**Kick-off: automated 96-well nucleic acid purification workstation**

Clinical and research laboratories purify DNA and RNA on silica-membrane filter plates. Pipetting by hand takes hours and invites mix-ups. We want a benchtop robot that runs the whole plate unattended from a laptop. We expect to build 300 a year. This is a premium instrument: dependable results matter more than price.

**Ware**
- Four positions for standard 127.76 x 85.48 mm bases, for tip racks, samples and five reagents in 70 ml troughs. Every well must be reached.
- 20 to 200 µl per well, with 200 µl filter tips. Wells are at 9 mm pitch. A tip needs up to 15 N to seat.
- Filter plate: standard base, 31 mm high, outlets ending 6 mm below its skirt.
- Washes go to waste. The eluate goes into a rack of tubes 44 to 45 mm high. Nobody touches the plate in between.
- Spent tips from three racks stay on board.

**Connections**
- A separate vacuum station gives up to 70 kPa of suction through 6 mm bore hose.
- 100 to 240 V through a C14 inlet, 300 VA at most; USB-B for data.

**Bench and handling**
- Shut, at most 600 wide, 750 deep and 500 mm high, including rear connectors.
- At most 40 kg, for two people to lift.
- The enclosure opens for loading by hand from above. It opens and closes with one hand and 40 N at most, and stays open.

**Safety and cleanliness**
- UV-C disinfects the shut interior. Lamp and motion stop before any opening gap reaches 5 mm.
- HEPA-filtered air keeps the interior slightly above room pressure.
- A power cut must not let anything drop onto the samples.
- Surfaces are wiped with ethanol. Whatever waste wets must lift out without tools or be flushable in place.

The designer's answer:

**What the plate asks of the robot**

Two loads govern. Tips need up to 15 N each, at any of the four plate positions. Suction of 70 kPa pulls on a plate-sized opening. The bench limit also matters, because four plate positions, a waste place and a collection place must fit within 600 mm.

**Eight channels over a fixed table**

One channel needs 96 visits to each plate. Ninety-six channels need 96 x 15 = 1,440 N to seat their tips. Eight channels need 12 visits and 120 N, so I take eight.

Moving the table under a fixed head would simplify the arm. But a table 382 mm wide with 330 mm of cross travel sweeps 712 mm, which is more than the bench allows. The table therefore stands still and the head moves.

Four nests sit in front, with the vacuum chamber behind them. Its two compartments lie side by side, and the tip chute is on the left. The head travels 330 mm across, 216 mm along the arm and 70 mm down.

**An arm held only at the back**

A bridge with rails front and rear would resist twist better, but its front rail would stand where hands load plates. I hang the arm from one rear beam, behind a wall with a wide window.

At the front nests the tip force acts 470 - 146 = 324 mm from the beam's face, so the moment is 120 x 0.324 = 39 N·m. An 8 mm aluminium beam is backed by a 30 x 40 mm bar, drawn against it by the rail's screws. I estimate that the beam's twist moves the cones by 0.25 mm. The arm's own bending and twist add to that, so the total is to be tested.

Toothed belts drive the two horizontal axes. The lift uses a Tr8 x 2 screw. Its thread slope is 2/(π x 7) = 0.09, so friction above that holds the head without power. Seating tips takes about 120 x 3.5 x (0.09 + 0.2) = 122 N·mm of the motor's 280.

**Pistons that measure 200 µl**

A 4 mm piston needs 15.9 mm of stroke for 200 µl. A 3 mm piston would need 28 mm and a taller head. The 17 mm available displaces 17 x 12.57 = 214 µl, and one turn of the M4 screw moves 8.8 µl.

Pistons and barrels are turned stainless steel, and the pistons are ground where the seals run. Eight fixed seals and eight bores never line up perfectly with one bar. Each piston head therefore floats 0.3 mm sideways, and its reamed 4.1 mm barrel centres it.

Below zero, the same drive pushes the stripper down 5.5 mm, so ejection needs no second motor. The stripper's underside is stepped by 0.7 mm, which frees the outer four tips first.

**Moving the filter plate without a gripper**

A gripper could lift the plate and lower its outlets into the tubes, but it adds an actuator and another axis of alignment. I use a carriage that slides 172 mm between compartments. The head pushes it by two posts, using the lowered stripper.

The price is that outlets cannot enter anything. They pass 2 mm above the chamber's sealing face and stand 3 mm above a block with 96 separate passages. Suction lowers them by another millimetre.

Suction acts on about 0.0127 m², or 890 N at 70 kPa. If the carriage spans its end lands with no help from the foam, and the load lies on the middle 128 mm, each side carries 445 x (178/4 - 128/8) = 12.7 N·m. Beside a post screw, 4.9 x 14 mm of aluminium is left, which gives about 79 MPa; 6061-T6 yields at about 240.

The chamber is polypropylene, which tolerates the buffers and ethanol. Its long wall is 12.9 mm thick. As a 54 mm cantilever it sees 0.07 x 54²/2 x 6/12.9² = 3.7 MPa. Polypropylene yields at about 30, but creeps at less. Each floor falls by one degree to a port, so it can be flushed in place.

**A hood that opens for both hands**

A sliding front pane would make users reach 400 mm in under a roof. Instead the front, roof and sides above the deck swing up together by 65 degrees. The windows are 5 mm polycarbonate. Acrylic would stop UV-C as well, but ethanol crazes it more readily.

Two 120 N gas springs act on an aluminium beam inside the hood, so they do not push directly on a glued joint. Their lever about the hinge grows from 15 mm shut to 91 mm open. Open, they give 2 x 120 x 0.091 = 21.8 N·m. Shut, the hood rests by its own weight.

The hood switch sits 332 mm ahead of the hinge. Its plunger can follow for 1.5 mm, until the front edge has risen 2 mm. That would be late for a stop, so the contacts open 1 mm before the plunger is right out, after 0.5 mm. A reed switch guards the tip drawer.

**Air and power**

A radial fan draws room air through two HEPA cartridges side by side and blows it into the case. They are changed from outside. A bought 150 W, 24 V supply feeds everything; the pump belongs to the vacuum station.

Seventeen plugs on one controller invite crossed leads, so each fits only its own header. Supply and USB have plugs of their own kind. The others go into walled headers: two poles for the status light, three for valve, lamp and fan, four for the sensors, five for the motors, six for the hood and drawer switches and seven for the vacuum station. Where headers have equally many poles, each lacks a different pin, and its plug is blocked there. The model has only the plugs' places so far, not the headers.

**Making 300 a year**

- **Large covers:** ABS and polycarbonate sheet, cut, dried and bent hot. They curve one way only, so they need forms rather than big moulds.
- **Sill and handle recess:** moulded ABS with one degree of draft on the main walls, because their shapes cannot be bent from sheet.
- **Frames, deck and beam:** laser-cut aluminium plate with holes finished in jigs.
- **Head body, barrel plate, worktable and carriage:** milled aluminium. Rows of seats are cut in one set-up to hold the 9 mm pitch.
- **Chamber, chute, riser and channeling block:** milled polypropylene.
- **Bought:** motors, rails, belts, gas springs, lamp, fan, filters, supply, valve, inlet and switches.

**Building from the base up**

Base, feet, side frames and controller come first. The chamber follows with its hoses clipped on while everything is open, then deck and worktable. The cross beam goes in complete with its drive, followed by arm, column and the separately built head. The row of cones is levelled on a gauge plate before the saddle's screws are tightened. Supply, rear wall, covers, drawer and hood follow. The back panel with its fan closes the machine, and the filters go in last, from outside.

**Check against the brief**

- **Size:** met; 540 x 650 x 450 mm, including the hose unions.
- **Mass:** met; 35.5 kg calculated.
- **Four positions:** met in number and size; nests are 86.2 x 128.4 mm, and an adapter holds five troughs. Three tip racks and the troughs fill them as drawn, so samples must take one rack's place. Whether the other 192 tips last an unattended run is to be worked out.
- **Every well:** met; the tightest row is 2.5 mm inside the travel.
- **Volume:** range met at 214 µl; accuracy to be tested.
- **Tip seating:** motor force met; arm movement to be tested.
- **70 kPa:** by the sums above the carriage holds, at 79 of 240 MPa, and so does the chamber's long wall for short pulls, at 3.7 of 30; the wall's creep, the chamber's floor and the tightness are to be tested.
- **Unattended transfer:** tubes 44 to 45 mm high fit on the riser, 2 to 3 mm below the outlets under suction. The transfer is to be tested, especially splashing across that gap. Plates with longer outlets will not suit.
- **Three racks of tips:** to be tested. They fill about a fifth of the one-litre box as solid volume, but may heap under the chute.
- **Hood force:** opening is estimated at 23 N. Closing is to be tested: the springs alone ask 21.8/0.54 = 40 N at the handle. Weight helps, but friction and damping may take it over the limit.
- **Staying open:** to be tested with the finished hood's weight.
- **Stop before 5 mm:** to be tested at hood and drawer. The hood's front seam is nearly 3 mm when shut, so a stop at a rise of 2 mm would leave almost no margin. The hood switch opens after 0.5 mm of plunger travel, at a gap of 3 + 0.5 x 452/332 = 3.7 mm; whether a moving arm comes to rest in the 1.3 mm left, and whether play in the shut hood trips the switch falsely, are to be tested. If the arm stops too late, the hood needs a lock that waits for standstill; the model has none.
- **Overpressure:** to be tested; I estimate 35 m³/h.
- **Power cut:** the lift screw should hold; to be tested with a greased nut.
- **Connections:** met; barbs for 6 mm hose, a C14 inlet and a USB-B socket.
- **Electrical input:** about 250 VA estimated at full load; this and the range of 100 to 240 V are to be tested.
- **UV-C disinfection:** to be tested; ware and arm cast shadows.
- **Ethanol wiping:** to be tested. Polycarbonate stands ethanol but may craze where it is under stress, so the windows' bends and bonds are to be tested with it, and their yellowing under the lamp.
- **Waste-wetted parts:** met; carriage, block, riser and chute lift out, and the chamber and its hoses are flushed in place.
- **Cost:** not costed.

design.py (build123d, millimetres) builds the pieces and their assembly, and ends with product, the parts list, where each made piece names the folder of its shop programs. Its other words: bodies: what moves as one, the first standing still; joins: how the copies of a body hold; joints: a tree, each at 0 in the pose drawn; stops: copies that meet at the end of a range; loops: pins that close a linkage; couples: gears, screws, belts and cables; followers: pushed along until they touch; springs: their two ends; cables: drawn only; order: each copy with the way it comes from, and how far; show: about six seconds of the product at work; pushed: stays until it is moved on; yearly: how many are made in a year; spec: the ratings, loads, sizes and flows of such a product. Part 1 of 4:

FILE: design.py
"""Automated 96-well nucleic acid purification workstation. x runs from front to back, +y is the user's left."""
import math

from build123d import *


# Case
WIDTH, DEPTH, HEIGHT, BOTTOM = 540, 630, 450, 22
SKIN, SHEET, PLATE = 5, 2, 8  # plastic covers, folded metal, frame plates
TOP_R, LOW_R, SEAM_R = 30, 38, 50
BOW_R, BOW_Z = 880, 236  # the front is one arc, foremost at this height
SEAM, SEAM_X, SEAM_Z, SILL_SET = 2, 416, 93, 54
SEAM_Y = 230  # the roof is butted to the bent sides
CHEEK_SET, CHEEK_X, CHEEK_Z, LAP, RIM_Z = 55, 367, 227, 6, 115
DISH_Y, DISH_Z, DISH_X, DISH_R, DISH_WALL, ARCH = 76, (57, 170), 45, 22, 3, 25
GRIP_Y, GRIP_Z, GRIP_POST, GRIP_R = 74, (114, 128), 14, 2
SILL_WALL, SILL_DRAFT, SILL_BACK, SILL_R = 3.5, 1, 82, 3
LED_AT = (-222, 57)
INNER, CEILING, HOOD_Z = WIDTH / 2 - SKIN, HEIGHT - SKIN, SEAM_Z + SEAM / 2

# Chassis
BASE_X, BASE_Y, BASE_Z = (DISH_X, 625), 238.5, (28, 34)
DRAIN_D, DRAINS = 10, [(x, y) for x in (190, 345, 440, 580) for y in (-100, 60)]  # spills run out below
FRAME_X, FRAME_Y = (420, BASE_X[1]), (229, 229 + PLATE)
FRAME_WINDOW, FRAME_LEG = ((436, 505), (240, 375)), (277, 86)  # the leg stiffens the base as far as the worktable
BACK_X = FRAME_X[1] + SHEET
FOOT_D, FOOT_H, FOOT_STUD, FEET = 28, 26, 14, [(x, y) for x in (96, 512) for y in (212, -212)]
DECK_X, DECK_Y, DECK_Z = (32, 417), 258, (HOOD_Z, HOOD_Z + 3)
DECK_SLOT, KERB_X, KERB_Y, KERB_H = (92, 161, 96, 6), (405, DECK_X[1]), 250, 20
WALL_X, WINDOW_Y, WINDOW_Z = FRAME_X[0] - SHEET, 227, 271
VENT_Z, VENT, VENT_PITCH = 329, (90, 8), 95
BLOCK, BLOCK_L = 24, 28  # bonded blocks behind the covers
BAY, BAY_HOLES = (565, 295), (77, 117)  # supply on the left frame, controller on the right
BOARD, BOARD_T, BOARD_LIFT = (130, 90), 1.6, 10
PLUGS = {**{f"{name} motor": (-39 + 24 * k, -38) for k, name in enumerate(("cross", "arm", "lift", "piston"))}, **{f"sensor {k + 1}": (58, -22 + 13 * k) for k in range(4)},
         **{name: (-14 + 13 * k, 38) for k, name in enumerate(("valve", "lamp", "fan", "led"))},
         "supply": (-42, 38), "hood": (42, 38), "drawer": (42, 29), "station": (35, 20), "usb": (-65, 15)}
FAN_Z, FAN, FAN_PITCH, FAN_T, FAN_EYE = 310, 120, 105, 32, 76
FILTER, FILTER_T, FILTER_Y, FILTER_OPEN, PLENUM, HOUSING_WALL = 120, 20, 62, 112, 12, 3  # two cartridges side by side pass 35 m3/h
INLET_AT, USB_AT, STATION_AT, BALLAST_AT = (150, 110), (-150, 110), (-110, 110), (560, 160)
VALVE_X, UNION_X = 520, FRAME_X[1] - 0.5
GUARD_X, GUARD_Y, GUARD_Z, GUARD_GAP = (550, 624), 118, 232, 24  # round all that is live, 5 mm off the terminals
EARTH_AT, EARTH_POINTS = (195, 110), [(585, z) for z in (70, 130)]  # on the back panel and the left frame

# Mains switch, bought with the inlet: heights from the rocker's pivot
ROCKER_AT, ROCKER_TILT, ROCKER_HEEL, TRUNNION = (0, 14, 2), 9, (8.2, 3), (1.2, 15)
POLES, STEM, TOE_Z, TOE_D, TOE_PLAY = (-3.25, 3.25), 3.8, -8, 5, 0.3
FULCRUM_Z, BLADE_TILT, BLADE, BLADE_T, NICK, CONTACT_X = -12, 15, (12, 4, 5), 0.6, 0.2, (5, 6.3)
CLICK_D, CLICK_L, CLICK_WIRE, CLICK_STROKE = 2.4, 6, 0.3, (-0.2, 1)  # each pole's plunger and its spring

# Hood
HINGE, HOOD_OPEN = (452, 438), 65
NECK_R, NECK_Y, NECK_X, EYE_R = (38, 51), (217.5, 227.5), 366, 6.5
HOOD_BEAM_X, HOOD_BEAM_Z, LEG_X = (CHEEK_X - LAP, CHEEK_X + 30), 385, 388
STRUT_TOP, STRUT_END, BOSS_D, BOSS_T, STUD_RISE, STUD_L = (402, 362), (252, 200), 36, 3, 9, 10
BOSS_Y, BAFFLE, ROD_REACH = INNER - PLATE - BOSS_T, 36, 165
LAMP_X, LAMP_Y, LAMP_Z, LAMP_AXIS = (228, 278), 235, 405, 424
SWITCH_AT, PLUNGER_H, PLUNGER, CORD_AT = (120, -251), 9, (-0.5, 1.5), (-208, 415)

# Hinge bush
FLANGED_BUSH_BORE = 6  # shaft diameter
FLANGED_BUSH_OD = 8  # housing bore
FLANGED_BUSH_L = 10  # length in all, flange included
FLANGED_BUSH_FLANGE = 12  # flange diameter
FLANGED_BUSH_T = 1  # flange thickness
FLANGED_BUSH_CH = 0.5  # length of the lead-in outside

# Cross axis
BEAM_X, BEAM_Z, CROSS_Z, CROSS_Y, CROSS = (470, 470 + PLATE), (104, 222), 198, 158, (-330, 0)
BRACE_X, BRACE_Z = (BEAM_X[1], BEAM_X[1] + 30), (182, BEAM_Z[1])  # takes the arm's twist
PULLEY_Y, PULLEY_Z, CROSS_BELT_X, CROSS_CLAMP_Y, CROSS_HUB = 200, 152, 461.5, (150, 180), 14.5
ARM_FOOT_X, ARM_FOOT_Y, ARM_FOOT_Z = (406, 442), 180, 240
IDLER_T, TAKE_UP, ARM_DOWELS = 10, 5, [(435, 188), (435, 233)]

# Arm and column
ARM_X, ARM_Y, ARM_Z, ARM_HEEL = (64, ARM_FOOT_X[1]), (116, 128), (192, 266), (290, 180)
ARM_T = ARM_Y[1] - ARM_Y[0]
ARM_RAIL_HOLES = (7, 40)  # at the pitch of a stock miniature rail 15
ARM_RAIL_Z, ARM_BELT_Z, ARM_BELT_X, ARM_LIP = 212, 250, (76, 466), (148, 243)
COLUMN_X, REACH = 345, (-213, 3)
SADDLE_Y, SADDLE_W, SADDLE_Z = (144, 144 + PLATE), 18, (196, 241, 256)
COLUMN_Y, COLUMN_W, COLUMN_Z, SHELF_T = (SADDLE_Y[1], SADDLE_Y[1] + PLATE), 49, (186, 335), 6
COVER_Y, COVER_Z, COVER_STEP, COVER_NOTCH = (96, 187), (272, 378), (167, 310), (123, 316)
LIFT, LIFT_Z, LIFT_SCREW, LIFT_LEAD, EAR_W, EAR_Z = (-70, 0), 287, (27, 162), 2, 23, (316, 328)

# Head: origin in the middle of its back, level with the ends of the cones
HEAD_AT, HEAD_W, WAIST_W, HEAD_D, HEAD_Z, WAIST_Z = (COLUMN_X, 185, 220), 48, 43, 36, (40, 115), 66
ROOM_W, ROOM_Y, ROOM_Z, CHANNEL_W, CHANNEL_Z = 37, (8, HEAD_D - SHEET), 86, 10, 105
PITCH, ROW_Y, SCREW_Y, RODS = 9, 23, 17.5, [(-27, 17), (27, 17)]
CONE_D, CONE_L, CONE_TAPER = 4.75, 8, 0.07  # tip cone 200
POINT_D, POINT_L, POINT_R = 3.3, 1.5, 2  # the rounded end finds a tip that is 0.9 off
NOSE_D, BARREL_D, COLLAR_D, COLLAR_L, BARREL_BORE, AIRWAY, BORE_END = 5.8, 6.5, 7.6, 4, 4.1, 1.5, 11
PISTON_D, PISTON_L, GLAND = 4, 42, (5.6, 1.3)  # 17 mm of stroke give 214 microlitres
PISTON_HEAD, PISTON_NECK, FLOAT, RING_ROOM = (6.4, 1.5), (4.2, 4), 0.3, 0.85  # each piston floats in the keeper on an O-ring
KEEPER_Z, BAR_Z, STROKE = (57, 61), (61, 65), (-6, 17)
SPINDLE_D, PISTON_LEAD, NUT_L, MOTOR_PLATE = 4, 0.7, 12, (25.5, 3)
STRIPPER_W, STRIPPER_Z, RECESS, BARREL_PLATE_Z, ROD_L = 50, (8.2, 13.5), (88, 7, 1.5), 30, 40
STAGGER, HEAD_DOWEL_X = 0.7, 22  # the outer four tips are freed first
CAP_X, CAP_Y, CAP_Z, RIBBON_X, SOCKET_Y = (-28, 40), 37.5, 158, -36, (170, 180)

# Worktable and vacuum chamber
SBS, NEST, LEAD_IN = (85.48, 127.76), (86.2, 128.4), 1  # SBS plate and SBS nest
TABLE_X, TABLE_Y, TABLE_Z, NEST_Z = (98, 288), (-150, 232), (DECK_Z[1], DECK_Z[1] + 12), DECK_Z[1] + 6
NESTS, RACK_H, TIP_PROUD = [(x, y) for x in (146, 239) for y in (68, -68)], 49, 9
TROUGH, TROUGH_PITCH, ADAPTER_H = (79.5, 22.5), 24.5, 20  # five troughs of 70 ml
DROP_X, DROP_Y, CHUTE_WALL, CHUTE_RIM = (176, 264), (146, 216), 3, (4, 2)
DRAWER_X, DRAWER_Y, DRAWER_Z, DRAWER_R = (110.6, 275.4), (109, WIDTH / 2 - SHEET), (BASE_Z[1], SEAM_Z - SEAM / 2), 26
TIP_BOX, BOX_Y, NOTCH_Z, PULL, PULL_Z = (156, 128, 55), 177.5, 29.5, (70, 22, 16), 76  # a litre takes three racks of tips
CHAMBER_AT, CHAMBER, WELL_Y, RIM_H = (345, 16, 118), (112, 368), 86, 6  # origin on the sealing face
LEDGE, SUMP, CHAMBER_BOTTOM, FINGER_ROOM = -54, -66, -74, (34, 18)
SUMP_SIZE, GUTTER, FALL = (66, 112), 22, 1  # each floor falls by a degree to a gutter at its port
PORT_Y, PORT_Z, PORT_SEAL, HOSE_D, PINCH = WELL_Y - (SUMP_SIZE[1] - GUTTER) / 2, SUMP + 1.5, 1.2, 10, 6.8
RISER_H, CHANNELS_H, CHANNEL_D = 8, 45, 7  # the riser suits a rack of elution tubes 44 to 45 high
CARRIAGE, CARRIAGE_TOP, OPENING, POST, POST_Y = (102, 186), 17, (75, 113), (7, 24, 32), -24
KEY_D, KEY_PROUD = 30, 2.5  # the carriage goes into its track one way round only
FOAM, SQUEEZE, LAND, SEAT_Z, GASKET = 3, 1, 4, 6, 2  # for a filter plate 31 high whose outlets end 6 below its skirt

# Bought drive parts. Rails: width, height, overall height, gap; carriage width, length, hole pitch, thread.
RAIL_15, RAIL_M15, RAIL_M12 = (15, 15, 28, 4.3, 34, 61.4, 26, 4), (15, 10, 16, 4, 32, 58.8, 25, 3), (12, 8, 13, 3, 27, 45.4, 20, 3)
# Steppers: side, length, hole pitch, boss. Pulleys: outside diameter, belt's back, belt width, flange, mm a turn.
NEMA_23, NEMA_17, NEMA_17S, NEMA_14 = (56.4, 56, 47.14, 38.1), (42.3, 40, 31, 22), (42.3, 34, 31, 22), (35, 34, 26, 22)
T5, GT2 = (31, 1, 10, 36, 100), (12.2, 0.65, 6, 16, 40)
T5_TEETH, GT2_TEETH, BELT_GRIP = (6, 5, 2.6, 1.25), (17, 2, 1.2, 0.8), 0.1  # the clamps' grooves: count, pitch, width, depth
BUFFER_D, BUFFER_L, DOWEL_IN = 10, 20, 8
BUNDLE, CLAMP_T, CLAMP_REACH = 13, 1.2, 14  # cable clamps
COARSE = {2.5: 0.45, 3: 0.5, 4: 0.7, 5: 0.8, 6: 1, 8: 1.25}
CLEARANCE = {2.5: 2.9, 3: 3.4, 4: 4.5, 5: 5.5, 6: 6.6}

X, Y, Z = Vector(1, 0, 0), Vector(0, 1, 0), Vector(0, 0, 1)
CUT, KEEP, UP = Mode.SUBTRACT, Mode.INTERSECT, (Align.CENTER, Align.CENTER, Align.MIN)
COLUMN, HEAD, VACUUM = Pos(COLUMN_X, 0, 0), Pos(HEAD_AT), Pos(CHAMBER_AT)


def both(v):
    return -v, v


def mid(pair):
    return (pair[0] + pair[1]) / 2


def row(count, pitch, middle=0):
    return [middle + (k - (count - 1) / 2) * pitch for k in range(count)]


def square(a, b, pitch):
    return [(p, q) for p in row(2, pitch, a) for q in row(2, pitch, b)]


def bow(z, behind=0):
    """The x of the front's arc at a height, or of a like arc further back."""
    return BOW_R - math.sqrt((BOW_R - behind) ** 2 - (z - BOW_Z) ** 2)


def side(y):
    """A sketch plane for (x, z); a negative extrusion runs to +y."""
    return Plane.XZ.offset(-y)


def facing(at, way):
    return Plane(at, z_dir=way).location


def frame(at, x_dir, z_dir):
    return Plane(at, x_dir=x_dir, z_dir=z_dir).location


def span(a, b, r=0, mode=Mode.ADD):
    """A rectangle over two ranges."""
    with Locations((mid(a), mid(b))):
        RectangleRounded(a[1] - a[0], b[1] - b[0], r, mode=mode) if r else Rectangle(a[1] - a[0], b[1] - b[0], mode=mode)


def disc(places, d, mode=Mode.ADD):
    with Locations(*places):
        Circle(d / 2, mode=mode)


def round_off(sketch, r, *near):
    fillet([sketch.vertices().sort_by_distance((*p, 0))[0] for p in near], r)


def block(xs, ys, zs, mode=Mode.ADD):
    with Locations((xs[0], ys[0], zs[0])):
        Box(xs[1] - xs[0], ys[1] - ys[0], zs[1] - zs[0], align=Align.MIN, mode=mode)


def bore(places, way, d, depth, mode=CUT):
    with Locations(*[facing(p, way) for p in places]):
        Cylinder(d / 2, depth, align=UP, mode=mode)


def reamed(places, way, d, depth):
    """Blind, with the drill's hole running on."""
    bore(places, way, d, depth)
    bore(places, way, round(d - 0.2, 1), depth + 0.5)


def nest(relief):
    """An SBS nest with relieved corners."""
    Rectangle(*NEST)
    with GridLocations(NEST[0] - relief * 0.6, NEST[1] - relief * 0.6, 2, 2):
        Circle(relief / 2)


def flange(a, b, out, inward, reach=SHEET):
    """Folds sheet at the edge a-b of its inner face, from the way out to the way inward, as far as reach."""
    with BuildSketch(Plane(Vector(a) + inward * SHEET, x_dir=out, z_dir=out.cross(inward))) as fold:
        Circle(2 * SHEET)
        Circle(SHEET, mode=CUT)
        span((0, 2 * SHEET), (-2 * SHEET, 0), mode=KEEP)
        if reach > SHEET:
            span((SHEET, 2 * SHEET), (0, reach - SHEET))
    extrude(fold.sketch, (Vector(b) - Vector(a)).length, dir=Vector(b) - Vector(a))


def turned(*profile):
    """A body of revolution about z from (diameter, z) corners."""
    with BuildPart() as body:
        with BuildSketch(Plane.XZ):
            Polygon(*[(d / 2, z) for d, z in profile], align=None)
        revolve(axis=Axis.Z)
    return body.part


def make_screw(kind, d, length):
    across, high = {"ISO4762": (1.5 * d + 1 - 0.25 * (d < 3), d), "ISO7380": (1.9 * d, 0.55 * d), "ISO10642": (2.24 * d, 0)}[kind]
    with BuildPart() as screw:
        bore([(0, 0, 0)], -Z, d, length, Mode.ADD)
        if kind == "ISO4762":
            add(turned((0, 0), (across, 0), (across, 0.9 * d), (across - 0.2 * d, d), (0, d)))
        elif kind == "ISO7380":
            add(turned((0, 0), (across, 0), (across, 0.15 * high), (0.85 * across, 0.6 * high), (0.5 * across, high), (0, high)))
        else:
            add(turned((0, 0), (across, 0), (0, -across / 2)))
        with BuildSketch(Plane.XY.offset(high)):
            RegularPolygon(0.36 * d, 6)
        extrude(amount=-0.4 * d, mode=CUT)
    return screw.part


class Screws:
    """Like screws: where their heads bear, the way they point and what they grip. paired: mirrored to the right side too."""
    sets = []

    def __init__(self, name, kind, d, length, grip, way, seats, paired=False, frame=Pos()):
        self.name, self.kind, self.d, self.length, self.grip, self.frame = name, kind, d, length, grip, frame
        self.seats = [(Vector(x, s * y, z), Vector(way.X, s * way.Y, way.Z)) for s in (1, -1)[:1 + paired] for x, y, z in seats]
        self.names = [f"{name}-{k + 1}" for k in range(len(self.seats))]
        Screws.sets.append(self)

    def places(self, beyond=0):
        """The seats, or points further along the shanks, with z against the screws' way."""
        return [facing(at + way * beyond, -way) for at, way in self.seats]

    def cut(self, d, start, depth):
        with Locations(*self.places(start + depth)):
            Cylinder(d / 2, depth, align=UP, mode=CUT)

    def clear(self, sunk=0):
        self.cut(CLEARANCE[self.d], 0, self.grip)
        if sunk:
            self.cut(2 * self.d, -sunk, sunk)
        if self.kind == "ISO10642":
            with Locations(*self.places()):
                add(turned((0, 0), (2.25 * self.d, 0), (0, -1.125 * self.d)), mode=CUT)

    def tap(self, through=0):
        depth = through or math.ceil(self.length - self.grip + 1.5 * COARSE[self.d])
        self.cut(self.d, self.grip, depth)
        if not through:
            self.cut(self.d - COARSE[self.d], self.grip, depth + 2 * COARSE[self.d])

    def copies(self):
        screw = make_screw(self.kind, self.d, self.length)
        return [self.frame * at * screw for at in self.places()]

    def steps(self):
        ways = {tuple(-way): [n for n, seat in zip(self.names, self.seats) if seat[1] == way] for _, way in self.seats}
        return [{"put": names, "from": list(way), "travel": self.length + 2} for way, names in ways.items()]


# Places that follow from the sizes
CROSS_MID, ARM_MID = CROSS_Y + mid(CROSS), COLUMN_X + mid(REACH)
CROSS_STOPS = row(2, CROSS[1] - CROSS[0] + RAIL_15[5] + BUFFER_D, CROSS_MID)
ARM_STOPS = row(2, REACH[1] - REACH[0] + RAIL_M15[5] + BUFFER_D, ARM_MID)
CROSS_BELT_Z, ARM_BELT_Y = PULLEY_Z + T5[0] / 2 + T5[1], SADDLE_Y[0] - GT2[0] / 2 - GT2[1]
LIFT_MID, SLIDE_Y, SHELF_Z = LIFT_Z + mid(LIFT), COLUMN_Y[1] + RAIL_M12[2], COLUMN_Z[1] + SHELF_T
NOZZLES, GUIDE_Z = [(x, ROW_Y) for x in row(8, PITCH)], KEEPER_Z[0] + STROKE[0]
KNOBS = [(x, HEAD_D, 91) for x in both(14)]
LOCK_AT = (0, HEAD_D, mid((BARREL_PLATE_Z, HEAD_Z[0])))
SENSORS = [((BEAM_X[0], CROSS_Y + 2, CROSS_BELT_Z + 7), X), ((COLUMN_X + 10, ARM_Y[1] + 2.5, ARM_RAIL_Z + 12), -Y),
           ((COLUMN_X - 22, SLIDE_Y - 1.5, 322), -Y), (Vector(HEAD_AT) + (31, 20, ROOM_Z - 0.5), Z)]  # home sensors
SENSOR_L, SENSOR_SEATS = 35, (8, 14.5, 19.5, 29.5)  # from each nose to its lock nut
STRUT_SHUT = math.dist(STRUT_TOP, STRUT_END)
STRUT_OPEN = (Vector(STRUT_END).sub(HINGE).rotate(Axis.Z, -HOOD_OPEN) + HINGE - STRUT_TOP).length  # right out, the gas springs stop the hood
STRIKER_AT = (SWITCH_AT[0], DECK_Z[1] + PLUNGER_H + 3)
MAGNETS = [(x, DRAWER_Y[0], DRAWER_Z[0] + 11) for x in row(2, 80, mid(DRAWER_X))]  # one works the switch, one holds on the stop
REED_AT, STOP_AT = [(x, y - 5 - off, BASE_Z[1]) for (x, y, _), off in zip(MAGNETS, (7.5, 6.5))]
BAY_POINTS = [(x, z) for x in row(2, BAY_HOLES[0], BAY[0]) for z in row(2, BAY_HOLES[1], BAY[1])]
BOARD_Y, FILTER_X, MOTOR_Z = BOARD_LIFT - FRAME_Y[0], BACK_X - FILTER_T, HEAD_Z[1] + MOTOR_PLATE[1]
FAN_X, FILTERS = FILTER_X - PLENUM - HOUSING_WALL, [(y, FAN_Z) for y in both(FILTER_Y)]
BALLAST_POINTS = [(x, BALLAST_AT[1]) for x in row(2, 90, BALLAST_AT[0])]
HOSE_Y, HOSE_Z = row(2, 2 * PORT_Y, CHAMBER_AT[1])[::-1], CHAMBER_AT[2] + PORT_Z
SILL_SCREW_X, FOOT_PAD = 64, BASE_Z[0] - FOOT_H
HEAD_DOWELS = [(x, 0, KNOBS[0][2]) for x in both(HEAD_DOWEL_X)]
CLAMPS = [frame((BRACE_X[1], -37, 212), Y, X), frame((400, ARM_Y[0], 254), -Z, -Y), frame((COLUMN_X - 8, COLUMN_Y[0], 303), -Z, -Y)]
CLAMP_SEATS = [(at * Pos(CLAMP_REACH, 0, 2 * CLAMP_T)).position for at in CLAMPS]
CLICK_Z = (FULCRUM_Z * math.cos(math.radians(BLADE_TILT)) + BLADE_T - NICK + CLICK_D / 2) / math.cos(math.radians(ROCKER_TILT + BLADE_TILT))
CLICK_SPRING_L = CLICK_D / 2 - CLICK_Z - CLICK_L

CAP, BUTTON, SUNK = "ISO4762", "ISO7380", "ISO10642"
FRAME_SCREWS = Screws("Frame screw", SUNK, 4, 16, 6, Z, [(x, mid(FRAME_Y), BASE_Z[0]) for x in row(5, 80, 447)], True)
BEAM_SCREWS = Screws("Beam screw", CAP, 4, 16, PLATE, -Y, [(mid(BEAM_X), FRAME_Y[1], z) for z in (111, 120, 188, 214)], True)
BRACE_SCREWS = Screws("Brace screw", CAP, 6, 20, PLATE, -Y, [(BRACE_X[1] - 10, FRAME_Y[1], z) for z in row(2, 20, mid(BRACE_Z))], True)
WALL_SCREWS = Screws("Wall screw", BUTTON, 4, 10, SHEET, X, [(WALL_X, mid(FRAME_Y), z) for z in (140, 321)], True)
BACK_SCREWS = Screws("Back screw", BUTTON, 4, 10, SHEET, -X, [(FRAME_X[1] + SHEET, mid(FRAME_Y), z) for z in row(3, 175, 245)], True)
SIDE_SCREWS = Screws("Side screw", CAP, 4, 14, PLATE, Y, [(x, FRAME_Y[0], z) for x, z in ((490, 398), (605, 398), (605, 100))], True)
TOP_SCREWS = Screws("Top screw", CAP, 4, 14, PLATE, -Y, [(x, FRAME_Y[1], CEILING - BLOCK / 2) for x in (490, 590)], True)
SKIRT_SCREWS = Screws("Skirt screw", BUTTON, 4, 10, 3, -Z, [(x, INNER - BLOCK / 2, DECK_Z[1]) for x in (92, 385)], True)
DECK_SCREWS = Screws("Deck screw", BUTTON, 4, 10, 3, -Z, [(65, 140, DECK_Z[1])], True)
KERB_SCREWS = Screws("Kerb screw", BUTTON, 4, 30, KERB_H + 3, -Z, [(mid(KERB_X), 200, DECK_Z[1] + KERB_H)], True)
TABLE_SCREWS = Screws("Table screw", BUTTON, 4, 25, 15, -Z, [(x, y, TABLE_Z[1]) for x in (TABLE_X[0] + 8, TABLE_X[1] - 8) for y in (TABLE_Y[0] + 8, 142, TABLE_Y[1] - 10)])
SILL_SCREWS = Screws("Sill screw", BUTTON, 4, 12, 5.75, Z, [(SILL_SCREW_X, y, BASE_Z[0] - 5.75) for y in (100, 180)], True)
CHAMBER_SCREWS = Screws("Chamber screw", BUTTON, 4, 12, 6, Z, [(x, y, BASE_Z[0]) for x in row(2, 90, CHAMBER_AT[0]) for y in row(2, CHAMBER[1] - 20, CHAMBER_AT[1])])
DRAWER_STOP = Screws("Drawer stop", CAP, 8, 16, 6.8, -Z, [Z * 6.8 + STOP_AT])
UNION_SCREWS = Screws("Union screw", BUTTON, 4, 8, SHEET, -Z, [(UNION_X - 16, y, BASE_Z[1] + SHEET) for y in row(2, 50, CHAMBER_AT[1])])
VALVE_SCREWS = Screws("Valve screw", BUTTON, 4, 12, 6, Z, [(x, y, BASE_Z[0]) for x, y in zip(row(2, 20, VALVE_X), row(2, 50, CHAMBER_AT[1]))])
BALLAST_SCREWS = Screws("Ballast screw", BUTTON, 4, 8, 2, -Y, [(x, 2 - FRAME_Y[0], z) for x, z in BALLAST_POINTS])
SUPPLY_SCREWS = Screws("Supply screw", CAP, 3, 10, PLATE, -Y, [(x, FRAME_Y[1], z) for x, z in BAY_POINTS])  # its maker allows 2 mm in the case
STANDOFF_SCREWS = Screws("Standoff screw", CAP, 3, 12, PLATE, Y, [(x, -FRAME_Y[1], z) for x, z in BAY_POINTS])
BOARD_SCREWS = Screws("Board screw", BUTTON, 3, 6, BOARD_T, -Y, [(x, BOARD_Y + BOARD_T, z) for x, z in BAY_POINTS])
EARTH_SCREWS = Screws("Earth screw", BUTTON, 4, 8, 1.7, Y, [(x, FRAME_Y[0] - 1.7, z) for x, z in EARTH_POINTS])
PANEL_EARTH_SCREW = Screws("Panel earth screw", BUTTON, 4, 8, SHEET, -X, [(FRAME_X[1] + SHEET, *EARTH_AT)])
GUARD_SCREWS = Screws("Guard screw", BUTTON, 4, 8, SHEET, -Z, [(x, GUARD_Y + 15, BASE_Z[1] + SHEET) for x in (564, 614)])
FAN_SCREWS = Screws("Fan screw", CAP, 4, 45, HOUSING_WALL, -X, [(FAN_X + HOUSING_WALL, y, z) for y, z in square(0, FAN_Z, FAN_PITCH)])
HOUSING_SCREWS = Screws("Housing screw", BUTTON, 4, 10, SHEET, -X, [(BACK_X, 129, FAN_Z)], True)
FILTER_SCREWS = Screws("Filter cover screw", BUTTON, 4, 12, 2 * SHEET, -X, [(BACK_X + SHEET, FILTER_Y, z) for z in row(2, 132, FAN_Z)], True)
BRACKET_SCREWS = Screws("Bracket screw", BUTTON, 4, 16, 6 + SHEET, X, [(WALL_X - 6, mid(FRAME_Y), z) for z in row(2, 24, STRUT_TOP[1])], True)
NECK_SCREWS = Screws("Gooseneck screw", CAP, 4, 20, 12.5, Z, [(x, mid(NECK_Y), CEILING - PLATE - 12.5) for x in (NECK_X + 7, NECK_X + 23)], True)
HANDLE_SCREWS = Screws("Handle screw", BUTTON, 4, 12, DISH_WALL, -X, [(DISH_X + DISH_WALL, GRIP_Y - GRIP_POST / 2, mid(GRIP_Z))], True)
HOLDER_SCREWS = Screws("Holder screw", BUTTON, 3, 8, SHEET, -Y, [(x, LAMP_Y, LAMP_AXIS) for x in row(2, 24, mid(LAMP_X))], True)
CROSS_RAIL_SCREWS = Screws("Cross rail screw", CAP, 4, 30, 9.7 + PLATE, X, [(BEAM_X[0] - 9.7, y, CROSS_Z) for y in row(7, 60, CROSS_MID)])
CROSS_MOTOR_SCREWS = Screws("Cross motor screw", CAP, 5, 12, 5, -X, [(BEAM_X[1] + 5, y, z) for y, z in square(PULLEY_Y, PULLEY_Z, NEMA_23[2])])
IDLER_SCREWS = Screws("Idler screw", CAP, 6, 16, IDLER_T, -X, [(BEAM_X[1] + IDLER_T, -PULLEY_Y, z) for z in row(2, 30, PULLEY_Z)])
BEAM_CABLE_SCREW = Screws("Beam cable screw", BUTTON, 4, 8, 2 * CLAMP_T, -X, CLAMP_SEATS[:1])
ARM_CABLE_SCREW = Screws("Arm cable screw", BUTTON, 4, 8, 2 * CLAMP_T, Y, CLAMP_SEATS[1:2])
COLUMN_CABLE_SCREW = Screws("Column cable screw", BUTTON, 4, 8, 2 * CLAMP_T, Y, [CLAMP_SEATS[2] - X * COLUMN_X], frame=COLUMN)
FOOT_SCREWS = Screws("Arm foot screw", CAP, 4, 40, 36, X, [(ARM_FOOT_X[0], y, z) for y, z in square(CROSS_Y, CROSS_Z, RAIL_15[6])])
CROSS_CLAMP_SCREWS = Screws("Cross clamp screw", CAP, 3, 12, 6, Z, [(CROSS_BELT_X - 10, y, CROSS_BELT_Z - 6) for y in row(2, 16, mid(CROSS_CLAMP_Y))])
ARM_SCREWS = Screws("Arm screw", CAP, 4, 20, ARM_T, Y, [(x, ARM_Y[0], z) for x in (412, 426) for z in (204, 232)])
ARM_RAIL_SCREWS = Screws("Arm rail screw", BUTTON, 4, 20, ARM_T, Y, [(x, ARM_Y[0], ARM_RAIL_Z) for x in row(*ARM_RAIL_HOLES, ARM_MID)])
ARM_COVER_SCREWS = Screws("Arm cover screw", BUTTON, 3, 8, SHEET, -Z, [(x, mid(ARM_Y), ARM_Z[1] + SHEET) for x in row(4, 110, 265)])
ARM_MOTOR_SCREWS = Screws("Arm motor screw", BUTTON, 3, 6, SHEET, Z, [(x, y, ARM_Z[1]) for x, y in square(ARM_BELT_X[1], ARM_BELT_Y, NEMA_17[2])])
# The row of cones is set level on a gauge plate before these are tightened
SADDLE_SCREWS = Screws("Saddle screw", BUTTON, 3, 20, 2 * PLATE, -Y, [(x, COLUMN_Y[1], z) for x, z in square(0, ARM_RAIL_Z, RAIL_M15[6])], frame=COLUMN)
ARM_CLAMP_SCREWS = Screws("Arm clamp screw", BUTTON, 3, 20, 2 * PLATE, -Y, [(x, COLUMN_Y[1], 236) for x in both(11)], frame=COLUMN)
LIFT_RAIL_SCREWS = Screws("Lift rail screw", CAP, 3, 10, 3.5, -Y, [(0, COLUMN_Y[1] + 3.5, z) for z in row(5, 25, LIFT_MID)], frame=COLUMN)
SHELF_SCREWS = Screws("Shelf screw", CAP, 4, 14, SHELF_T, -Z, [(x, mid(COLUMN_Y), SHELF_Z) for x in (-38, -4)], frame=COLUMN)
LIFT_MOTOR_SCREWS = Screws("Lift motor screw", BUTTON, 3, 10, SHELF_T, Z, [(x, y, COLUMN_Z[1]) for x, y in square(*LIFT_SCREW, NEMA_17[2])], frame=COLUMN)
SLIDE_SCREWS = Screws("Slide screw", CAP, 3, 10, 7, -Y, [(x, SLIDE_Y + 7, z) for x, z in square(0, LIFT_Z, RAIL_M12[6])], frame=COLUMN)
NUT_SCREWS = Screws("Nut screw", BUTTON, 3, 10, 3.5, -Z, [(x, LIFT_SCREW[1], EAR_Z[1] + 3.5) for x in row(2, 16, LIFT_SCREW[0])], frame=COLUMN)
FRONT_COVER_SCREWS = Screws("Front cover screw", BUTTON, 3, 6, SHEET, X, [(-COLUMN_W - SHEET, mid(COLUMN_Y), z) for z in (196, 262)], frame=COLUMN)
REAR_COVER_SCREWS = Screws("Rear cover screw", BUTTON, 3, 6, SHEET, -X, [(COLUMN_W + SHEET, mid(COLUMN_Y), z) for z in (196, 262)], frame=COLUMN)
BARREL_SCREWS = Screws("Barrel plate screw", CAP, 3, 16, 10, Z, [(x, y, BARREL_PLATE_Z) for x in both(mid((ROOM_W, WAIST_W))) for y in (8, ROW_Y)], frame=HEAD)
GUIDE_SCREWS = Screws("Guide screw", CAP, 3, 12, 7, -Z, [(x, y, HEAD_Z[0] + 7) for x in both(2 * PITCH) for y in (15, 29.5)], frame=HEAD)
FACE_SCREWS = Screws("Face screw", BUTTON, 3, 6, SHEET, -Y, [(s * x, HEAD_D, z) for s in (-1, 1) for x, z in ((14, 101), (41, 74))], frame=HEAD)
CAP_SCREW = Screws("Cap screw", BUTTON, 3, 8, CAP_Y - ROOM_Y[1], -Y, [(0, CAP_Y, 109)], frame=HEAD)
RIBBON_SCREWS = Screws("Ribbon grip screw", CAP, 2.5, 8, CAP_Y - ROOM_Y[1], -Y, [(x, CAP_Y, 110) for x in (-41, -26)], frame=HEAD)
KEEPER_SCREWS = Screws("Keeper screw", BUTTON, 3, 8, BAR_Z[1] - BAR_Z[0], -Z, [(x, y, BAR_Z[1]) for x in both(2 * PITCH) for y in (12.5, 30)], frame=HEAD)
PISTON_MOTOR_SCREWS = Screws("Piston motor screw", SUNK, 3, 6, MOTOR_PLATE[1], Z, [(x, y, HEAD_Z[1]) for x, y in square(0, SCREW_Y, NEMA_14[2])], frame=HEAD)
MOTOR_PLATE_SCREWS = Screws("Motor plate screw", CAP, 3, 10, MOTOR_PLATE[1], -Z, [(x, SCREW_Y, MOTOR_Z) for x in both(MOTOR_PLATE[0] - 4)], frame=HEAD)
POST_SCREWS = Screws("Post screw", CAP, 3, 40, POST[2], -Z, [(x, y, CARRIAGE_TOP + POST[2]) for x in both((CARRIAGE[0] - POST[0]) / 2) for y in row(2, 14, POST_Y)], frame=VACUUM * Pos(0, WELL_Y))
HOUSING_INSERTS = HOUSING_SCREWS.places(SHEET) + FILTER_SCREWS.places(2 * SHEET)
PILLARS = [(at.X, at.Y, BASE_Z[1]) for screws in (DECK_SCREWS, KERB_SCREWS, TABLE_SCREWS) for at, _ in screws.seats]
CHAMBER_LEGS = [(at.X - CHAMBER_AT[0], at.Y - CHAMBER_AT[1], CHAMBER_BOTTOM) for at, _ in CHAMBER_SCREWS.seats]


# Covers and hood

def section(inset=0):
    """The case seen from the front, as (y, z)."""
    with BuildSketch() as outline:
        span(both(WIDTH / 2 - inset), (BOTTOM + inset, HEIGHT - inset))
        round_off(outline, TOP_R - inset, *[(y, HEIGHT) for y in both(WIDTH / 2)])
        round_off(outline, LOW_R - inset, *[(y, BOTTOM) for y in both(WIDTH / 2)])
    return outline.sketch


def within_bow(behind, mode=KEEP):
    disc([(BOW_R, BOW_Z)], 2 * (BOW_R - behind), mode)


def draped(outline, start):
    """A sheet bent to the case's section, trimmed square to a side outline, from y = start to the left."""
    case = extrude(Plane.YZ.offset(-1) * section(), DEPTH + 2, mode=Mode.PRIVATE)
    prism = extrude(side(start) * outline, -WIDTH * 2, mode=Mode.PRIVATE)
    skin = [part for face in case.faces().sort_by(Axis.X)[1:-1] if (common := face & prism) for part in common.faces()]
    return Solid.thicken(Shell(skin), -SKIN)


def bowed(outline, behind):
    """A sheet bent to the front's arc, trimmed square to a front outline."""
    arc = Edge.make_three_point_arc(*[(bow(z, behind), -WIDTH, z) for z in (0, BOW_Z, 2 * BOW_Z)])
    face = (Face.extrude(arc, Y * 2 * WIDTH) & extrude(Plane.YZ.offset(-1) * outline, SILL_BACK, mode=Mode.PRIVATE)).face()
    return Solid.thicken(face, SKIN, normal_override=X)


def cheek_outline(lap=0):
    with BuildSketch() as outline:
        span((0, SEAM_X - SEAM / 2), (HOOD_Z, HEIGHT + 1))
        span((0, CHEEK_X - lap), (CHEEK_Z + lap, HEIGHT + 1), mode=CUT)
        within_bow(CHEEK_SET - lap)
        round_off(outline, SEAM_R + lap, (CHEEK_SET, CHEEK_Z))
        round_off(outline, SEAM_R - lap, (CHEEK_X, CHEEK_Z))
        round_off(outline, SEAM_R - SEAM / 2, (SEAM_X, SEAM_Z))
    return outline.sketch


def side_panel(drawer):
    with BuildSketch() as outline:
        span((0, DEPTH), (0, HEIGHT + 1))
        span((-DEPTH, SEAM_X + SEAM / 2), (SEAM_Z - SEAM / 2, DEPTH), SEAM_R + SEAM / 2, CUT)
        within_bow(SILL_SET + SEAM / 2)
        if drawer:
            span((DRAWER_X[0] - 1, DRAWER_X[1] + 1), (NOTCH_Z, BOW_Z), 2, CUT)
    return draped(outline.sketch, SEAM_Y + 0.3)


def make_left_panel():
    return side_panel(True)


def make_right_panel():
    return side_panel(False).mirror(Plane.XZ)


def make_left_cheek():
    return draped(cheek_outline(), SEAM_Y + 0.3)


def make_right_cheek():
    return make_left_cheek().mirror(Plane.XZ)


def make_canopy():
    with BuildSketch() as outline:
        span((0, CHEEK_X - 1), (HOOD_Z, HEIGHT + 1))
        within_bow(SKIN)
        add(cheek_outline(0.5), mode=CUT)
    return draped(outline.sketch, -WIDTH)


def make_front_pane():
    with BuildSketch() as outline:
        add(section())
        span(both(WIDTH), (0, HOOD_Z), mode=CUT)
        span(both(DISH_Y), DISH_Z, DISH_R, CUT)
    return bowed(outline.sketch, 0)


def make_rim_strip():
    with BuildSketch() as outline:
        span(both((INNER - SKIN - DISH_Y - ARCH) / 2 - 0.2), (HOOD_Z + 1, RIM_Z))
    return bowed(outline.sketch, SKIN)


def roof(xs):
    with BuildPart() as sheet:
        block(xs, both(SEAM_Y - 0.3), (CEILING, HEIGHT))
    return sheet.part


def make_hood_strip():
    return roof((CHEEK_X, SEAM_X - SEAM / 2))


def make_top_panel():
    return roof((SEAM_X + SEAM / 2, DEPTH))


def beam_outline(gap=0):
    """The hood beam's leg, which reaches down and forward to the gas spring's stud."""
    r = BOSS_D / 2 + gap
    with BuildSketch() as outline:
        span((STRUT_END[0] - r, LEG_X + gap), (STRUT_END[1] - r, DEPTH), r)
        span(HOOD_BEAM_X, (HOOD_BEAM_Z, DEPTH))
    return outline.sketch


def make_liner():
    """Bonded behind the joint of cheek and canopy."""
    with BuildPart() as liner:
        with BuildSketch(Plane.XZ):
            add(cheek_outline(LAP))
            span((0, CHEEK_X / 2), (HOOD_Z, RIM_Z))
            within_bow(SKIN)
            add(beam_outline(0.3), mode=CUT)
            span((0, DEPTH), (STRUT_TOP[1] - BAFFLE - 2, DEPTH), mode=CUT)  # clears the strut's bracket
            disc([STRIKER_AT], 6.1, CUT)
        extrude(amount=SKIN)
    return liner.part


def dish_body(out=0):
    """The handle's recess, or its outside if grown by the wall; it is drawn from its mould along x."""
    with BuildPart() as body:
        with BuildSketch(Plane.YZ):
            span(both(DISH_Y + out), (0, DISH_Z[1] + out), DISH_R + out)
        extrude(amount=DISH_X + out, taper=SILL_DRAFT)
        fillet(body.faces().sort_by(Axis.X)[-1].edges(), 1 + out)
    return body.part


def make_handle_dish(drilled=True):
    with BuildPart() as dish:
        with BuildSketch(Plane.YZ):
            span(both(DISH_Y + ARCH), (0, DISH_Z[1] + ARCH), DISH_R + ARCH)
        extrude(amount=DISH_X, taper=SILL_DRAFT)
        with BuildSketch(Plane.XZ):
            within_bow(SKIN + DISH_WALL, Mode.ADD)
        extrude(amount=WIDTH, both=True, mode=CUT)
        add(dish_body(DISH_WALL))
        add(dish_body(), mode=CUT)
        with BuildSketch(Plane.XZ):
            Polygon((0, HOOD_Z), (SILL_BACK, HOOD_Z + 1), (SILL_BACK, HEIGHT), (0, HEIGHT), align=None)
            within_bow(SKIN)
        extrude(amount=WIDTH, both=True, mode=KEEP)
        if drilled:
            HANDLE_SCREWS.clear()
    return dish.part


def make_handle():
    front = bow(GRIP_Z[0])
    with BuildPart() as handle:
        block((front, DISH_X), both(GRIP_Y), GRIP_Z)
        fillet(handle.edges().filter_by(Axis.Y).group_by(Axis.X)[0], GRIP_R)
        block((front + 12, DISH_X), both(GRIP_Y - GRIP_POST), GRIP_Z, CUT)
        HANDLE_SCREWS.tap()
    return handle.part


def sill_body(inset=0):
    """The sill as a solid, or the room inside it; it is drawn from its mould along x."""
    with BuildPart() as body:
        with BuildSketch(Plane.YZ.offset(SILL_BACK)):
            add(section(inset))
        with BuildSketch(Plane.YZ):
            add(section(inset + SILL_BACK * math.tan(math.radians(SILL_DRAFT))))
        loft(ruled=True)
        with BuildSketch(Plane.XZ):
            span((0, SILL_BACK), (0, BOW_Z / 2))
            within_bow(inset)
        extrude(amount=WIDTH, both=True, mode=KEEP)
        front = body.faces().filter_by(GeomType.CYLINDER).sort_by(Axis.X)[0]
        fillet(front.edges().sort_by(Axis.Z)[:-1], SILL_R if not inset else 1)
        with BuildSketch(Plane.YZ.offset(DISH_X + inset)):
            span(both(DISH_Y - 1 + inset), (DISH_Z[0] + 1 - inset, DISH_Z[1]), DISH_R + inset)
        extrude(amount=-DISH_X, taper=-2, mode=CUT)
        with BuildSketch(Plane.XZ):
            Polygon((0, 0), (SILL_BACK, 0), (SILL_BACK, SEAM_Z - SEAM / 2), (0, SEAM_Z - SEAM / 2 - 1), align=None)
            within_bow(SILL_SET - SEAM / 2, CUT)
        extrude(amount=WIDTH, both=True, mode=KEEP)
    return body.part


def make_sill(drilled=True):
    with BuildPart() as sill:
        add(sill_body())
        add(sill_body(SILL_WALL), mode=CUT)
        with BuildSketch(Plane.YZ.offset(BASE_X[0] + 15)) as ribs:  # they bear on the base plate
            for y in [y for at, _ in SILL_SCREWS.seats for y in row(2, 9, at.Y)]:
                span(row(2, 2, y), (BOTTOM + 2, BASE_Z[0] - 0.15))
        extrude(ribs.sketch, 12, taper=0.6)
        extrude(ribs.sketch, bow(BOTTOM + 4, 2) - BASE_X[0] - 15, taper=-0.6)
        if drilled:
            bore([(0, *LED_AT)], X, 5.1, DISH_X)
            SILL_SCREWS.clear()
    return sill.part


def make_panel_block():
    with BuildPart() as piece:
        block(both(BLOCK / 2), both(BLOCK / 2), (-BLOCK_L, 0))
        bore([(0, 0, 0)], -Z, 5, 10)  # for a heat-set insert M4
    return piece.part


def make_hood_beam(drilled=True):
    """Carries the hinge arms and the gas springs' studs, so that no bond takes the springs' push."""
    with BuildPart() as beam:
        with BuildSketch(Plane.YZ):
            add(section(SKIN))
            add(section(SKIN + PLATE), mode=CUT)
        extrude(amount=HOOD_BEAM_X[1])
        with BuildSketch(Plane.XZ):
            add(beam_outline())
            add(cheek_outline(LAP), mode=KEEP)
        extrude(amount=WIDTH, both=True, mode=KEEP)
        if drilled:
            NECK_SCREWS.tap(PLATE)
            bore([(STRUT_END[0], -INNER, STRUT_END[1])], Y, 6, 2 * INNER)
    return beam.part

def make_gooseneck():
    """The hinge arm, which reaches round the top panel's edge."""
    top = CEILING - PLATE
    with BuildPart() as neck:
        with BuildSketch(side(NECK_Y[0])) as outline:
            disc([HINGE], 2 * NECK_R[1])
            disc([HINGE], 2 * NECK_R[0], CUT)
            span((NECK_X, HINGE[0]), (0, top), mode=KEEP)
            span((NECK_X, HINGE[0] - NECK_R[0] - 3), (top - NECK_SCREWS.grip, top))
            span(row(2, 2 * EYE_R, HINGE[0]), (HINGE[1] - NECK_R[1], HINGE[1]))
            disc([HINGE], 2 * EYE_R)
            round_off(outline, 4, (HINGE[0] - EYE_R, HINGE[1] - NECK_R[0]), (HINGE[0] + EYE_R, HINGE[1] - NECK_R[1]), (HINGE[0] - NECK_R[1], top - NECK_SCREWS.grip))
            disc([HINGE], FLANGED_BUSH_OD, CUT)
        extrude(amount=NECK_Y[0] - NECK_Y[1])
        NECK_SCREWS.clear()
    return neck.part


def make_strut_boss():
    return ring(CLEARANCE[6], BOSS_D, 0, BOSS_T)


def make_strut_bracket():
    """Its foot screens the side seam from the lamp."""
    with BuildPart() as bracket:
        block((WALL_X - 6, WALL_X), (FRAME_Y[0] - 1, INNER - 1), row(2, 2 * BAFFLE, STRUT_TOP[1]))
        block((STRUT_TOP[0] - 8, WALL_X), (BOSS_Y, INNER - 1), row(2, 36, STRUT_TOP[1]))
        BRACKET_SCREWS.clear()
        bore([(STRUT_TOP[0], BOSS_Y, STRUT_TOP[1])], Y, 6, INNER - BOSS_Y)
    return bracket.part


def make_lamp_housing():
    (x0, x1), y, z = (LAMP_X[0] + 2 * SHEET, LAMP_X[1] - 2 * SHEET), LAMP_Y - 2 * SHEET, CEILING - SHEET
    with BuildPart() as housing:
        block((x0, x1), both(y), (z, CEILING))
        for x, out in ((x0, -X), (x1, X)):
            flange((x, -y, z), (x, y, z), out, -Z, z - LAMP_Z)
        for s in (-1, 1):
            flange((x0, s * y, z), (x1, s * y, z), Y * s, -Z, z - LAMP_Z)
        HOLDER_SCREWS.clear()
        bore([(x1, *CORD_AT)], X, 8, 2 * SHEET)
    return housing.part


# Chassis

def make_foot():
    top = FOOT_H + FOOT_STUD
    return turned((0, 0), (FOOT_D - 2, 0), (FOOT_D, 1), (FOOT_D, FOOT_H), (6.4, FOOT_H), (6.4, FOOT_H + 2), (8, FOOT_H + 2), (8, top - 1), (6, top), (0, top))


def make_base_plate():
    thick = BASE_Z[1] - BASE_Z[0]
    with BuildPart() as base:
        with BuildSketch(Plane.XY.offset(BASE_Z[0])):
            span(BASE_X, both(BASE_Y), 2)
            disc(DRAINS, DRAIN_D, CUT)
        extrude(amount=thick)
        for screws in (FRAME_SCREWS, CHAMBER_SCREWS, VALVE_SCREWS):
            screws.clear()
        for screws in (SILL_SCREWS, UNION_SCREWS, GUARD_SCREWS, DRAWER_STOP):
            screws.tap(thick)
        bore(PILLARS, -Z, 4, thick)
        bore([REED_AT], -Z, 8, thick)
        bore([(x, y, BASE_Z[0]) for x, y in FEET], Z, 8, thick)
    return base.part


def make_frame_side():
    with BuildPart() as frame:
        with BuildSketch(side(FRAME_Y[0])) as outline:
            span(FRAME_X, (BASE_Z[1], CEILING))
            span((FRAME_LEG[0], FRAME_X[0]), (BASE_Z[1], FRAME_LEG[1]))
            round_off(outline, 6, FRAME_LEG, (FRAME_X[0], FRAME_LEG[1]))
            span(*FRAME_WINDOW, 12, CUT)
            disc([HINGE], 5, CUT)
            disc(BALLAST_POINTS + EARTH_POINTS, 4, CUT)
        extrude(amount=-PLATE)
        for screws in (BEAM_SCREWS, BRACE_SCREWS, SIDE_SCREWS, TOP_SCREWS, SUPPLY_SCREWS):
            screws.clear()
        for screws in (FRAME_SCREWS, WALL_SCREWS, BACK_SCREWS, BRACKET_SCREWS):
            screws.tap()
    return frame.part


def drop(out=0, mode=Mode.ADD):
    """The tip chute's bore, or a like outline further out."""
    span((DROP_X[0] - out, DROP_X[1] + out), (DROP_Y[0] - out, DROP_Y[1] + out), 6 + out, mode)


def make_deck():
    with BuildPart() as deck:
        with BuildSketch(Plane.XY.offset(DECK_Z[0])):
            span(DECK_X, both(DECK_Y), 3)
            span((0, DISH_X + 7), both(DISH_Y + 8), 4, CUT)
            span(row(2, CHAMBER[0] + 1, CHAMBER_AT[0]), row(2, CHAMBER[1] + 1, CHAMBER_AT[1]), 3, CUT)
            drop(CHUTE_WALL + 0.6, CUT)
            with Locations(*[(DECK_SLOT[0], y) for y in both(DECK_SLOT[1])]):
                SlotOverall(*DECK_SLOT[2:], rotation=90, mode=CUT)
            disc([SWITCH_AT], 8, CUT)
        extrude(amount=DECK_Z[1] - DECK_Z[0])
        for screws in (DECK_SCREWS, SKIRT_SCREWS, KERB_SCREWS, TABLE_SCREWS):
            screws.clear()
    return deck.part


def make_kerb():
    with BuildPart() as kerb:
        block(KERB_X, both(KERB_Y), (DECK_Z[1], DECK_Z[1] + KERB_H))
        KERB_SCREWS.clear()
    return kerb.part


def make_rear_wall():
    with BuildPart() as wall:
        with BuildSketch(Plane.YZ.offset(WALL_X)):
            add(section(SKIN + 0.5))
            span(both(WIDTH), (0, DECK_Z[0]), mode=CUT)
            span(both(WINDOW_Y), (0, WINDOW_Z), 2, CUT)
            for y in both(mid(NECK_Y)):
                span(row(2, 13, y), (HINGE[1] - NECK_R[1] - 2, DEPTH), 2, CUT)
            with Locations(*[(y, VENT_Z) for y in row(3, VENT_PITCH)]):
                SlotOverall(*VENT, mode=CUT)
            disc([CORD_AT], 8, CUT)
        extrude(amount=SHEET)
        WALL_SCREWS.clear()
        BRACKET_SCREWS.clear()
    return wall.part


def make_back_panel():
    with BuildPart() as panel:
        with BuildSketch(Plane.YZ.offset(FRAME_X[1])):
            add(section(SKIN + 0.5))
            with Locations((0, FAN_Z)):
                RectangleRounded(2 * FILTER_Y + FILTER + 1, FILTER + 1, 1, mode=CUT)
            with Locations(INLET_AT):
                RectangleRounded(27.5, 47.5, 1, mode=CUT)  # C14 inlet with switch and fuse
            disc([USB_AT], 22.3, CUT)
            disc([STATION_AT], 16.2, CUT)
            disc([(y, HOSE_Z) for y in HOSE_Y], 18, CUT)
        extrude(amount=SHEET)
        for screws in (BACK_SCREWS, HOUSING_SCREWS, FILTER_SCREWS, PANEL_EARTH_SCREW):
            screws.clear()
    return panel.part


def make_filter_housing(eye=True):
    """Seats both cartridges, which go in from outside, and leads their clean sides to the fan's eye."""
    with BuildPart() as housing:
        with BuildSketch(Plane.YZ.offset(FAN_X)):
            span(both(FILTER_Y + FILTER / 2 + 13), row(2, FILTER + 24, FAN_Z), 5)
        extrude(amount=FRAME_X[1] - FAN_X)
        for floor, across in ((FILTER_X, FILTER + 0.6), (FAN_X + HOUSING_WALL, FILTER_OPEN + 1)):
            with BuildSketch(Plane.YZ.offset(floor)), Locations(*FILTERS):
                RectangleRounded(across, across, 5.5)
            extrude(amount=BACK_X - floor, mode=CUT)
        if eye:
            bore([(FAN_X, 0, FAN_Z)], X, FAN_EYE, PLENUM)
        bore([at.position for at in HOUSING_INSERTS], -X, 5, 11)  # for heat-set inserts M4
        FAN_SCREWS.clear()
    return housing.part


def make_filter_cover():
    """Presses the cartridges onto their gaskets."""
    with BuildPart() as cover:
        with BuildSketch(Plane.YZ.offset(BACK_X)):
            span(both(FILTER_Y + FILTER / 2 + 2.5), row(2, FILTER + 26, FAN_Z), 5)
            with Locations(*FILTERS), GridLocations(FILTER_OPEN / 2 + 1, 10, 2, 11):
                SlotOverall(FILTER_OPEN / 2 - 2, 7, mode=CUT)
        extrude(amount=SHEET)
        FILTER_SCREWS.clear()
    return cover.part


def make_union_bracket():
    """Holds the hoses' unions on the base, so that the back panel comes off without them."""
    x, ys, z = UNION_X - 2 * SHEET, row(2, 2 * PORT_Y + 26, CHAMBER_AT[1]), BASE_Z[1] + SHEET
    with BuildPart() as bracket:
        block((x - 22, x), ys, (BASE_Z[1], z))
        flange((x, ys[0], z), (x, ys[1], z), X, Z, HOSE_Z + 13 - z)
        bore([(UNION_X, y, HOSE_Z) for y in HOSE_Y], -X, 10.3, SHEET)
        UNION_SCREWS.clear()
    return bracket.part


def make_mains_guard():
    """Keeps a hand that reaches in past the cross beam off the inlet's and the supply's terminals."""
    x, y, (low, high) = GUARD_X[0] + 2 * SHEET, GUARD_Y + SHEET, (BASE_Z[1] + 2 * SHEET, GUARD_Z - 2 * SHEET)
    with BuildPart() as guard:
        block((x, GUARD_X[1]), (GUARD_Y, y), (low, high))
        flange((x, y, low), (GUARD_X[1], y, low), -Z, Y, 22)
        flange((x, y, high), (GUARD_X[1], y, high), Z, Y, FRAME_Y[0] - GUARD_GAP - y)
        flange((x, y, low), (x, y, high), -X, Y, FRAME_Y[0] - 5 - y)
        block((0, x), (FRAME_Y[0] - GUARD_GAP, WIDTH), (high - 16, HEIGHT), CUT)  # straddles the terminal strip, whose 24 V end stays outside
        GUARD_SCREWS.clear()
    return guard.part


def make_controller():
    with BuildPart() as board:
        with BuildSketch():
            RectangleRounded(*BOARD, 3)
            with GridLocations(BAY_HOLES[1], BAY_HOLES[0], 2, 2):
                Circle(1.6, mode=CUT)
        extrude(amount=BOARD_T)
    return board.part


# Axes

def make_cross_beam():
    with BuildPart() as beam:
        with BuildSketch(Plane.YZ.offset(BEAM_X[0])):
            span(both(FRAME_Y[0]), BEAM_Z)
            disc([(PULLEY_Y, PULLEY_Z)], NEMA_23[3] + 0.3, CUT)
            with Locations((-PULLEY_Y, PULLEY_Z)):
                SlotCenterToCenter(TAKE_UP, 8.6, mode=CUT)
            disc([(y, CROSS_Z) for y in CROSS_STOPS], 4, CUT)
        extrude(amount=PLATE)
        bore([SENSORS[0][0]], X, 5, 2 * PLATE)
        bore([(CROSS_BELT_X + CROSS_HUB - 3, PULLEY_Y, BEAM_Z[0])], Z, 3.2, PULLEY_Z - BEAM_Z[0])  # for the key of the pulley's set screw
        for screws in (CROSS_MOTOR_SCREWS, IDLER_SCREWS):
            screws.tap(PLATE)
        CROSS_RAIL_SCREWS.clear()
        BEAM_SCREWS.tap()
    return beam.part


def make_beam_brace():
    """The rail's screws draw it against the beam's back."""
    with BuildPart() as brace:
        block(BRACE_X, both(FRAME_Y[0]), BRACE_Z)
        for screws in (CROSS_RAIL_SCREWS, BRACE_SCREWS, BEAM_CABLE_SCREW):
            screws.tap()
    return brace.part


def make_idler_plate():
    """Carries the cross idler's pin, and is drawn outward to tighten the belt."""
    with BuildPart() as plate:
        with BuildSketch(Plane.YZ.offset(BEAM_X[1])):
            with Locations((-PULLEY_Y, PULLEY_Z)):
                RectangleRounded(32, 58, 3)
            with Locations(*[(at.Y, at.Z) for at, _ in IDLER_SCREWS.seats]):
                SlotCenterToCenter(TAKE_UP, 7.2, mode=CUT)
            disc([(-PULLEY_Y, PULLEY_Z)], 6, CUT)
        extrude(amount=IDLER_T)
    return plate.part
